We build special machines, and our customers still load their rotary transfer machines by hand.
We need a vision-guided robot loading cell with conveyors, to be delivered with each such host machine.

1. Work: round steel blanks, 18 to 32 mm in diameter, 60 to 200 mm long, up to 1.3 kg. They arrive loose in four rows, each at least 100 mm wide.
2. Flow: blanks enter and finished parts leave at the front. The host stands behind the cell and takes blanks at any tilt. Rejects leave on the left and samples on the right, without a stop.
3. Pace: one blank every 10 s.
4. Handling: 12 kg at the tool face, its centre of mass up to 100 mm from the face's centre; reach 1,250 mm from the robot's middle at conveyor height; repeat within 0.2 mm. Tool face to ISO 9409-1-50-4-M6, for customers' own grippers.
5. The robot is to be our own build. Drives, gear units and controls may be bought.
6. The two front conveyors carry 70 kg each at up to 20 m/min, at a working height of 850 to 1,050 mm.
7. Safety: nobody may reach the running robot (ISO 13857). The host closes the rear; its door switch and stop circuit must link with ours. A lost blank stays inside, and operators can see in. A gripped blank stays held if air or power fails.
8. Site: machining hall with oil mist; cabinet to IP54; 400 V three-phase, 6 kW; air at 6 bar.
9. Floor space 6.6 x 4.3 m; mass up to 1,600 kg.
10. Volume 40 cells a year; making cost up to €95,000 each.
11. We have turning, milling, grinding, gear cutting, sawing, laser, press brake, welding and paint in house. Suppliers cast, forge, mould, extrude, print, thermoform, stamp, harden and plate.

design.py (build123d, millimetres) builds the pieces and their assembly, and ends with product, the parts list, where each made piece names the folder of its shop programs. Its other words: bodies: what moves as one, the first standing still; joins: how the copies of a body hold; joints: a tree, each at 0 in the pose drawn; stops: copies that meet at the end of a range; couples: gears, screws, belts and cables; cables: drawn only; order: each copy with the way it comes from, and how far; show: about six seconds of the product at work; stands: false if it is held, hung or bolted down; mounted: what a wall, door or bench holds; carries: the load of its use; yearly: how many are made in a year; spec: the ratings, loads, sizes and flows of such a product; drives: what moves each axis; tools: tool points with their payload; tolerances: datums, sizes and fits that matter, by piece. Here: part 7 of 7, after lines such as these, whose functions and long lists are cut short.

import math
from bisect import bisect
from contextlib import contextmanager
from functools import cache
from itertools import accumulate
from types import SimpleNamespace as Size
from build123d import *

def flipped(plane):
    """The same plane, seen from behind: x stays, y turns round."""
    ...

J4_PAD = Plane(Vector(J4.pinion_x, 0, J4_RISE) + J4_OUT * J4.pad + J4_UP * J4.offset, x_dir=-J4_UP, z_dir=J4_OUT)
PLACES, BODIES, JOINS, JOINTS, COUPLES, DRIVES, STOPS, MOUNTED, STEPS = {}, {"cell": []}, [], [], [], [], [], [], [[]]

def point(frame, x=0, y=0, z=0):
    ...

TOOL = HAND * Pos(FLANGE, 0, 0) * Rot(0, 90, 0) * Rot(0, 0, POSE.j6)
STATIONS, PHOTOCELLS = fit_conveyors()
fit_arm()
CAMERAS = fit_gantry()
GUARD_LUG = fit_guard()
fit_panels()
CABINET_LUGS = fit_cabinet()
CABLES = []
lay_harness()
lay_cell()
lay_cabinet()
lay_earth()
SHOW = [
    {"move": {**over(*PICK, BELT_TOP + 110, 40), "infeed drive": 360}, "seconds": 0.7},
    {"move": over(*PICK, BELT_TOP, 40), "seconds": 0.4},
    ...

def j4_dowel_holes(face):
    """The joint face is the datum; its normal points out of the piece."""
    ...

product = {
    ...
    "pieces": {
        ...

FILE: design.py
        "Button screw M6x10": {"bought": "ISO7380 M6x10"},
        "Button screw M6x12": {"bought": "ISO7380 M6x12"},
        "Button screw M6x16": {"bought": "ISO7380 M6x16"},
        "Button screw M6x30": {"bought": "ISO7380 M6x30"},
        "Button screw M6x40": {"bought": "ISO7380 M6x40"},
        "Button screw M8x12": {"bought": "ISO7380 M8x12"},
        "Button screw M8x20": {"bought": "ISO7380 M8x20"},
        "Screw M3x14": {"bought": "ISO4762 M3x14"},
        "Screw M3x25": {"bought": "ISO4762 M3x25"},
        "Screw M4x12": {"bought": "ISO4762 M4x12"},
        "Screw M4x14": {"bought": "ISO4762 M4x14"},
        "Screw M4x16": {"bought": "ISO4762 M4x16"},
        "Screw M4x20": {"bought": "ISO4762 M4x20"},
        "Screw M4x30": {"bought": "ISO4762 M4x30"},
        "Screw M5x12": {"bought": "ISO4762 M5x12"},
        "Screw M5x16": {"bought": "ISO4762 M5x16"},
        "Screw M5x20": {"bought": "ISO4762 M5x20"},
        "Screw M5x25": {"bought": "ISO4762 M5x25"},
        "Screw M5x40": {"bought": "ISO4762 M5x40"},
        "Screw M5x45": {"bought": "ISO4762 M5x45"},
        "Screw M5x55": {"bought": "ISO4762 M5x55"},
        "Screw M5x60": {"bought": "ISO4762 M5x60"},
        "Screw M6x12": {"bought": "ISO4762 M6x12"},
        "Screw M6x14": {"bought": "ISO4762 M6x14"},
        "Screw M6x55": {"bought": "ISO4762 M6x55"},
        "Screw M8x16": {"bought": "ISO4762 M8x16"},
        "Screw M8x20": {"bought": "ISO4762 M8x20"},
        "Screw M8x30": {"bought": "ISO4762 M8x30"},
        "Screw M8x50": {"bought": "ISO4762 M8x50"},
        "Screw M8x60": {"bought": "ISO4762 M8x60"},
        "Screw M8x100": {"bought": "ISO4762 M8x100"},
        "Screw M8x150": {"bought": "ISO4762 M8x150"},
        "Screw M10x25": {"bought": "ISO4762 M10x25"},
        "Screw M10x55": {"bought": "ISO4762 M10x55"},
        "Screw M12x20": {"bought": "ISO4762 M12x20"},
        "Screw M12x60": {"bought": "ISO4762 M12x60"},
        "Screw M12x80": {"bought": "ISO4762 M12x80"},
        "Screw M16x25": {"bought": "ISO4762 M16x25"},
        "Screw M16x40": {"bought": "ISO4762 M16x40"},
        "Set screw M6x6": {"bought": "ISO4026 M6x6"},
        "Set screw M8x8": {"bought": "ISO4026 M8x8"},
    },
    "bodies": BODIES,
    "joins": JOINS,
    "joints": JOINTS,
    "stops": STOPS,
    "couples": COUPLES,
    "drives": DRIVES,
    "tools": [{"on": "Tool flange-1", "at": point(TOOL), "payload_kg": 12}],
    # Supply: 400 V 32 A from the CEE plug through the terminals, the main switch and the 25 A main breaker; each branch has a breaker of its own, IEC 60204-1.
    # 400 V, 16 A breaker (14 mm cable): robot controller, whose six-axis amplifier (15, 15, 7, 4, 3 and 3 A peak) and 24 V 3 A brake outputs reach
    #   each servo, with its brake and encoder, through one of the two 16 mm cables and that motor's hybrid cable of twelve cores:
    #   U, V, W and earth, 1 mm2 in 10 mm (J1, J2), 0.5 mm2 in 9 mm (J3), 0.25 mm2 in 7 mm (J4 to J6),
    #   and four pairs for brake, encoder supply, encoder data (screened) and the 6 V backup;
    #   in the arm these cables, the sensor lead and the air hose are PUR robot types, rated for torsion of 360 degrees a metre either way;
    #   the amplifiers and the inverters trip on a motor's overload.
    # 400 V 4 x 0.7 A: a 6 A breaker, an inverter and a 9 mm cable for each belt motor, behind the two contactors.
    # 400 V, a 6 A breaker each: the cooler with its fans (2 A) and the power supply (0.6 A).
    # 24 V 10 A from the power supply through the circuit protector's channels: PLC 2 A, safety relays and contactor coils 2 A, vision computer 4 A,
    # 24 V from the robot controller, in the wrist's cable, the 3 mm lead and the rotary union's slip rings: the gripper's jaw sensor, which tells open, gripped and empty.
    # Network (7 mm cable): pick positions from the vision computer and the PLC's handshakes go to the robot controller.
    # 6 V from the cell box through the backup board's 200 mA fuse, a resistor and a 2 mm lead for each axis, and the backup pair of that motor's cable:
    #   the encoders, while the controller is off or unplugged.
    # Earth: a core of each 400 V cable to its motor, cooler or controller; wires of their own to the cabinet, its door and the guard.
    # Air, 6 bar: from the controller's 3/2 valve, in the wrist's cable, the 4 mm hose and the rotary union, opens the gripper; its springs close it,
    #   so it keeps its blank without air or power. The works' air line is left off
    # Stop circuit: the three stop buttons, the pendant's and the host machine's lie in series on both channels of the first safety relay, which drops
    #   the contactors and opens both channels of the controller's and the host's stop inputs; the brakes close without power.
    # Guard circuit: the switch of the host's door, which is the way into the cell, lies on both channels of the second safety relay, which drops
    #   the contactors too and opens the controller's guard input. A start button outside the guard resets both relays.
    #   The 8 mm cable of 12 x 0.5 mm2 carries the controller's two inputs and, the other way, the pendant's stop. The 12 mm cable to the host plug
    #   has earth and 18 x 0.5 mm2: four for the door, four for each side's stop and six for the PLC's handshake. Unplugged, both circuits are open.
    # The controller's two-channel monitoring keeps each axis within its range, and arm and blank within SAFE_ZONE: behind y = 900, right of x = -1400 and over z = 780.
    "cables": CABLES,
    "tolerances": {"Elbow": j4_dowel_holes(J4_PAD), "J4 gear case": j4_dowel_holes(flipped(Plane.XY))},
    "order": STEPS[0],
    "show": SHOW,
    "carries": [{"on": ["White belt-1"], "newtons": 700}, {"on": ["Blue belt-1"], "newtons": 700}],
    "stands": False,
    "mounted": MOUNTED,  # anchored to the floor through their holes, but for the controller
    "spec": {"grams": 1400000, "volts": 400, "watts": 6000, "ip": 54},
}
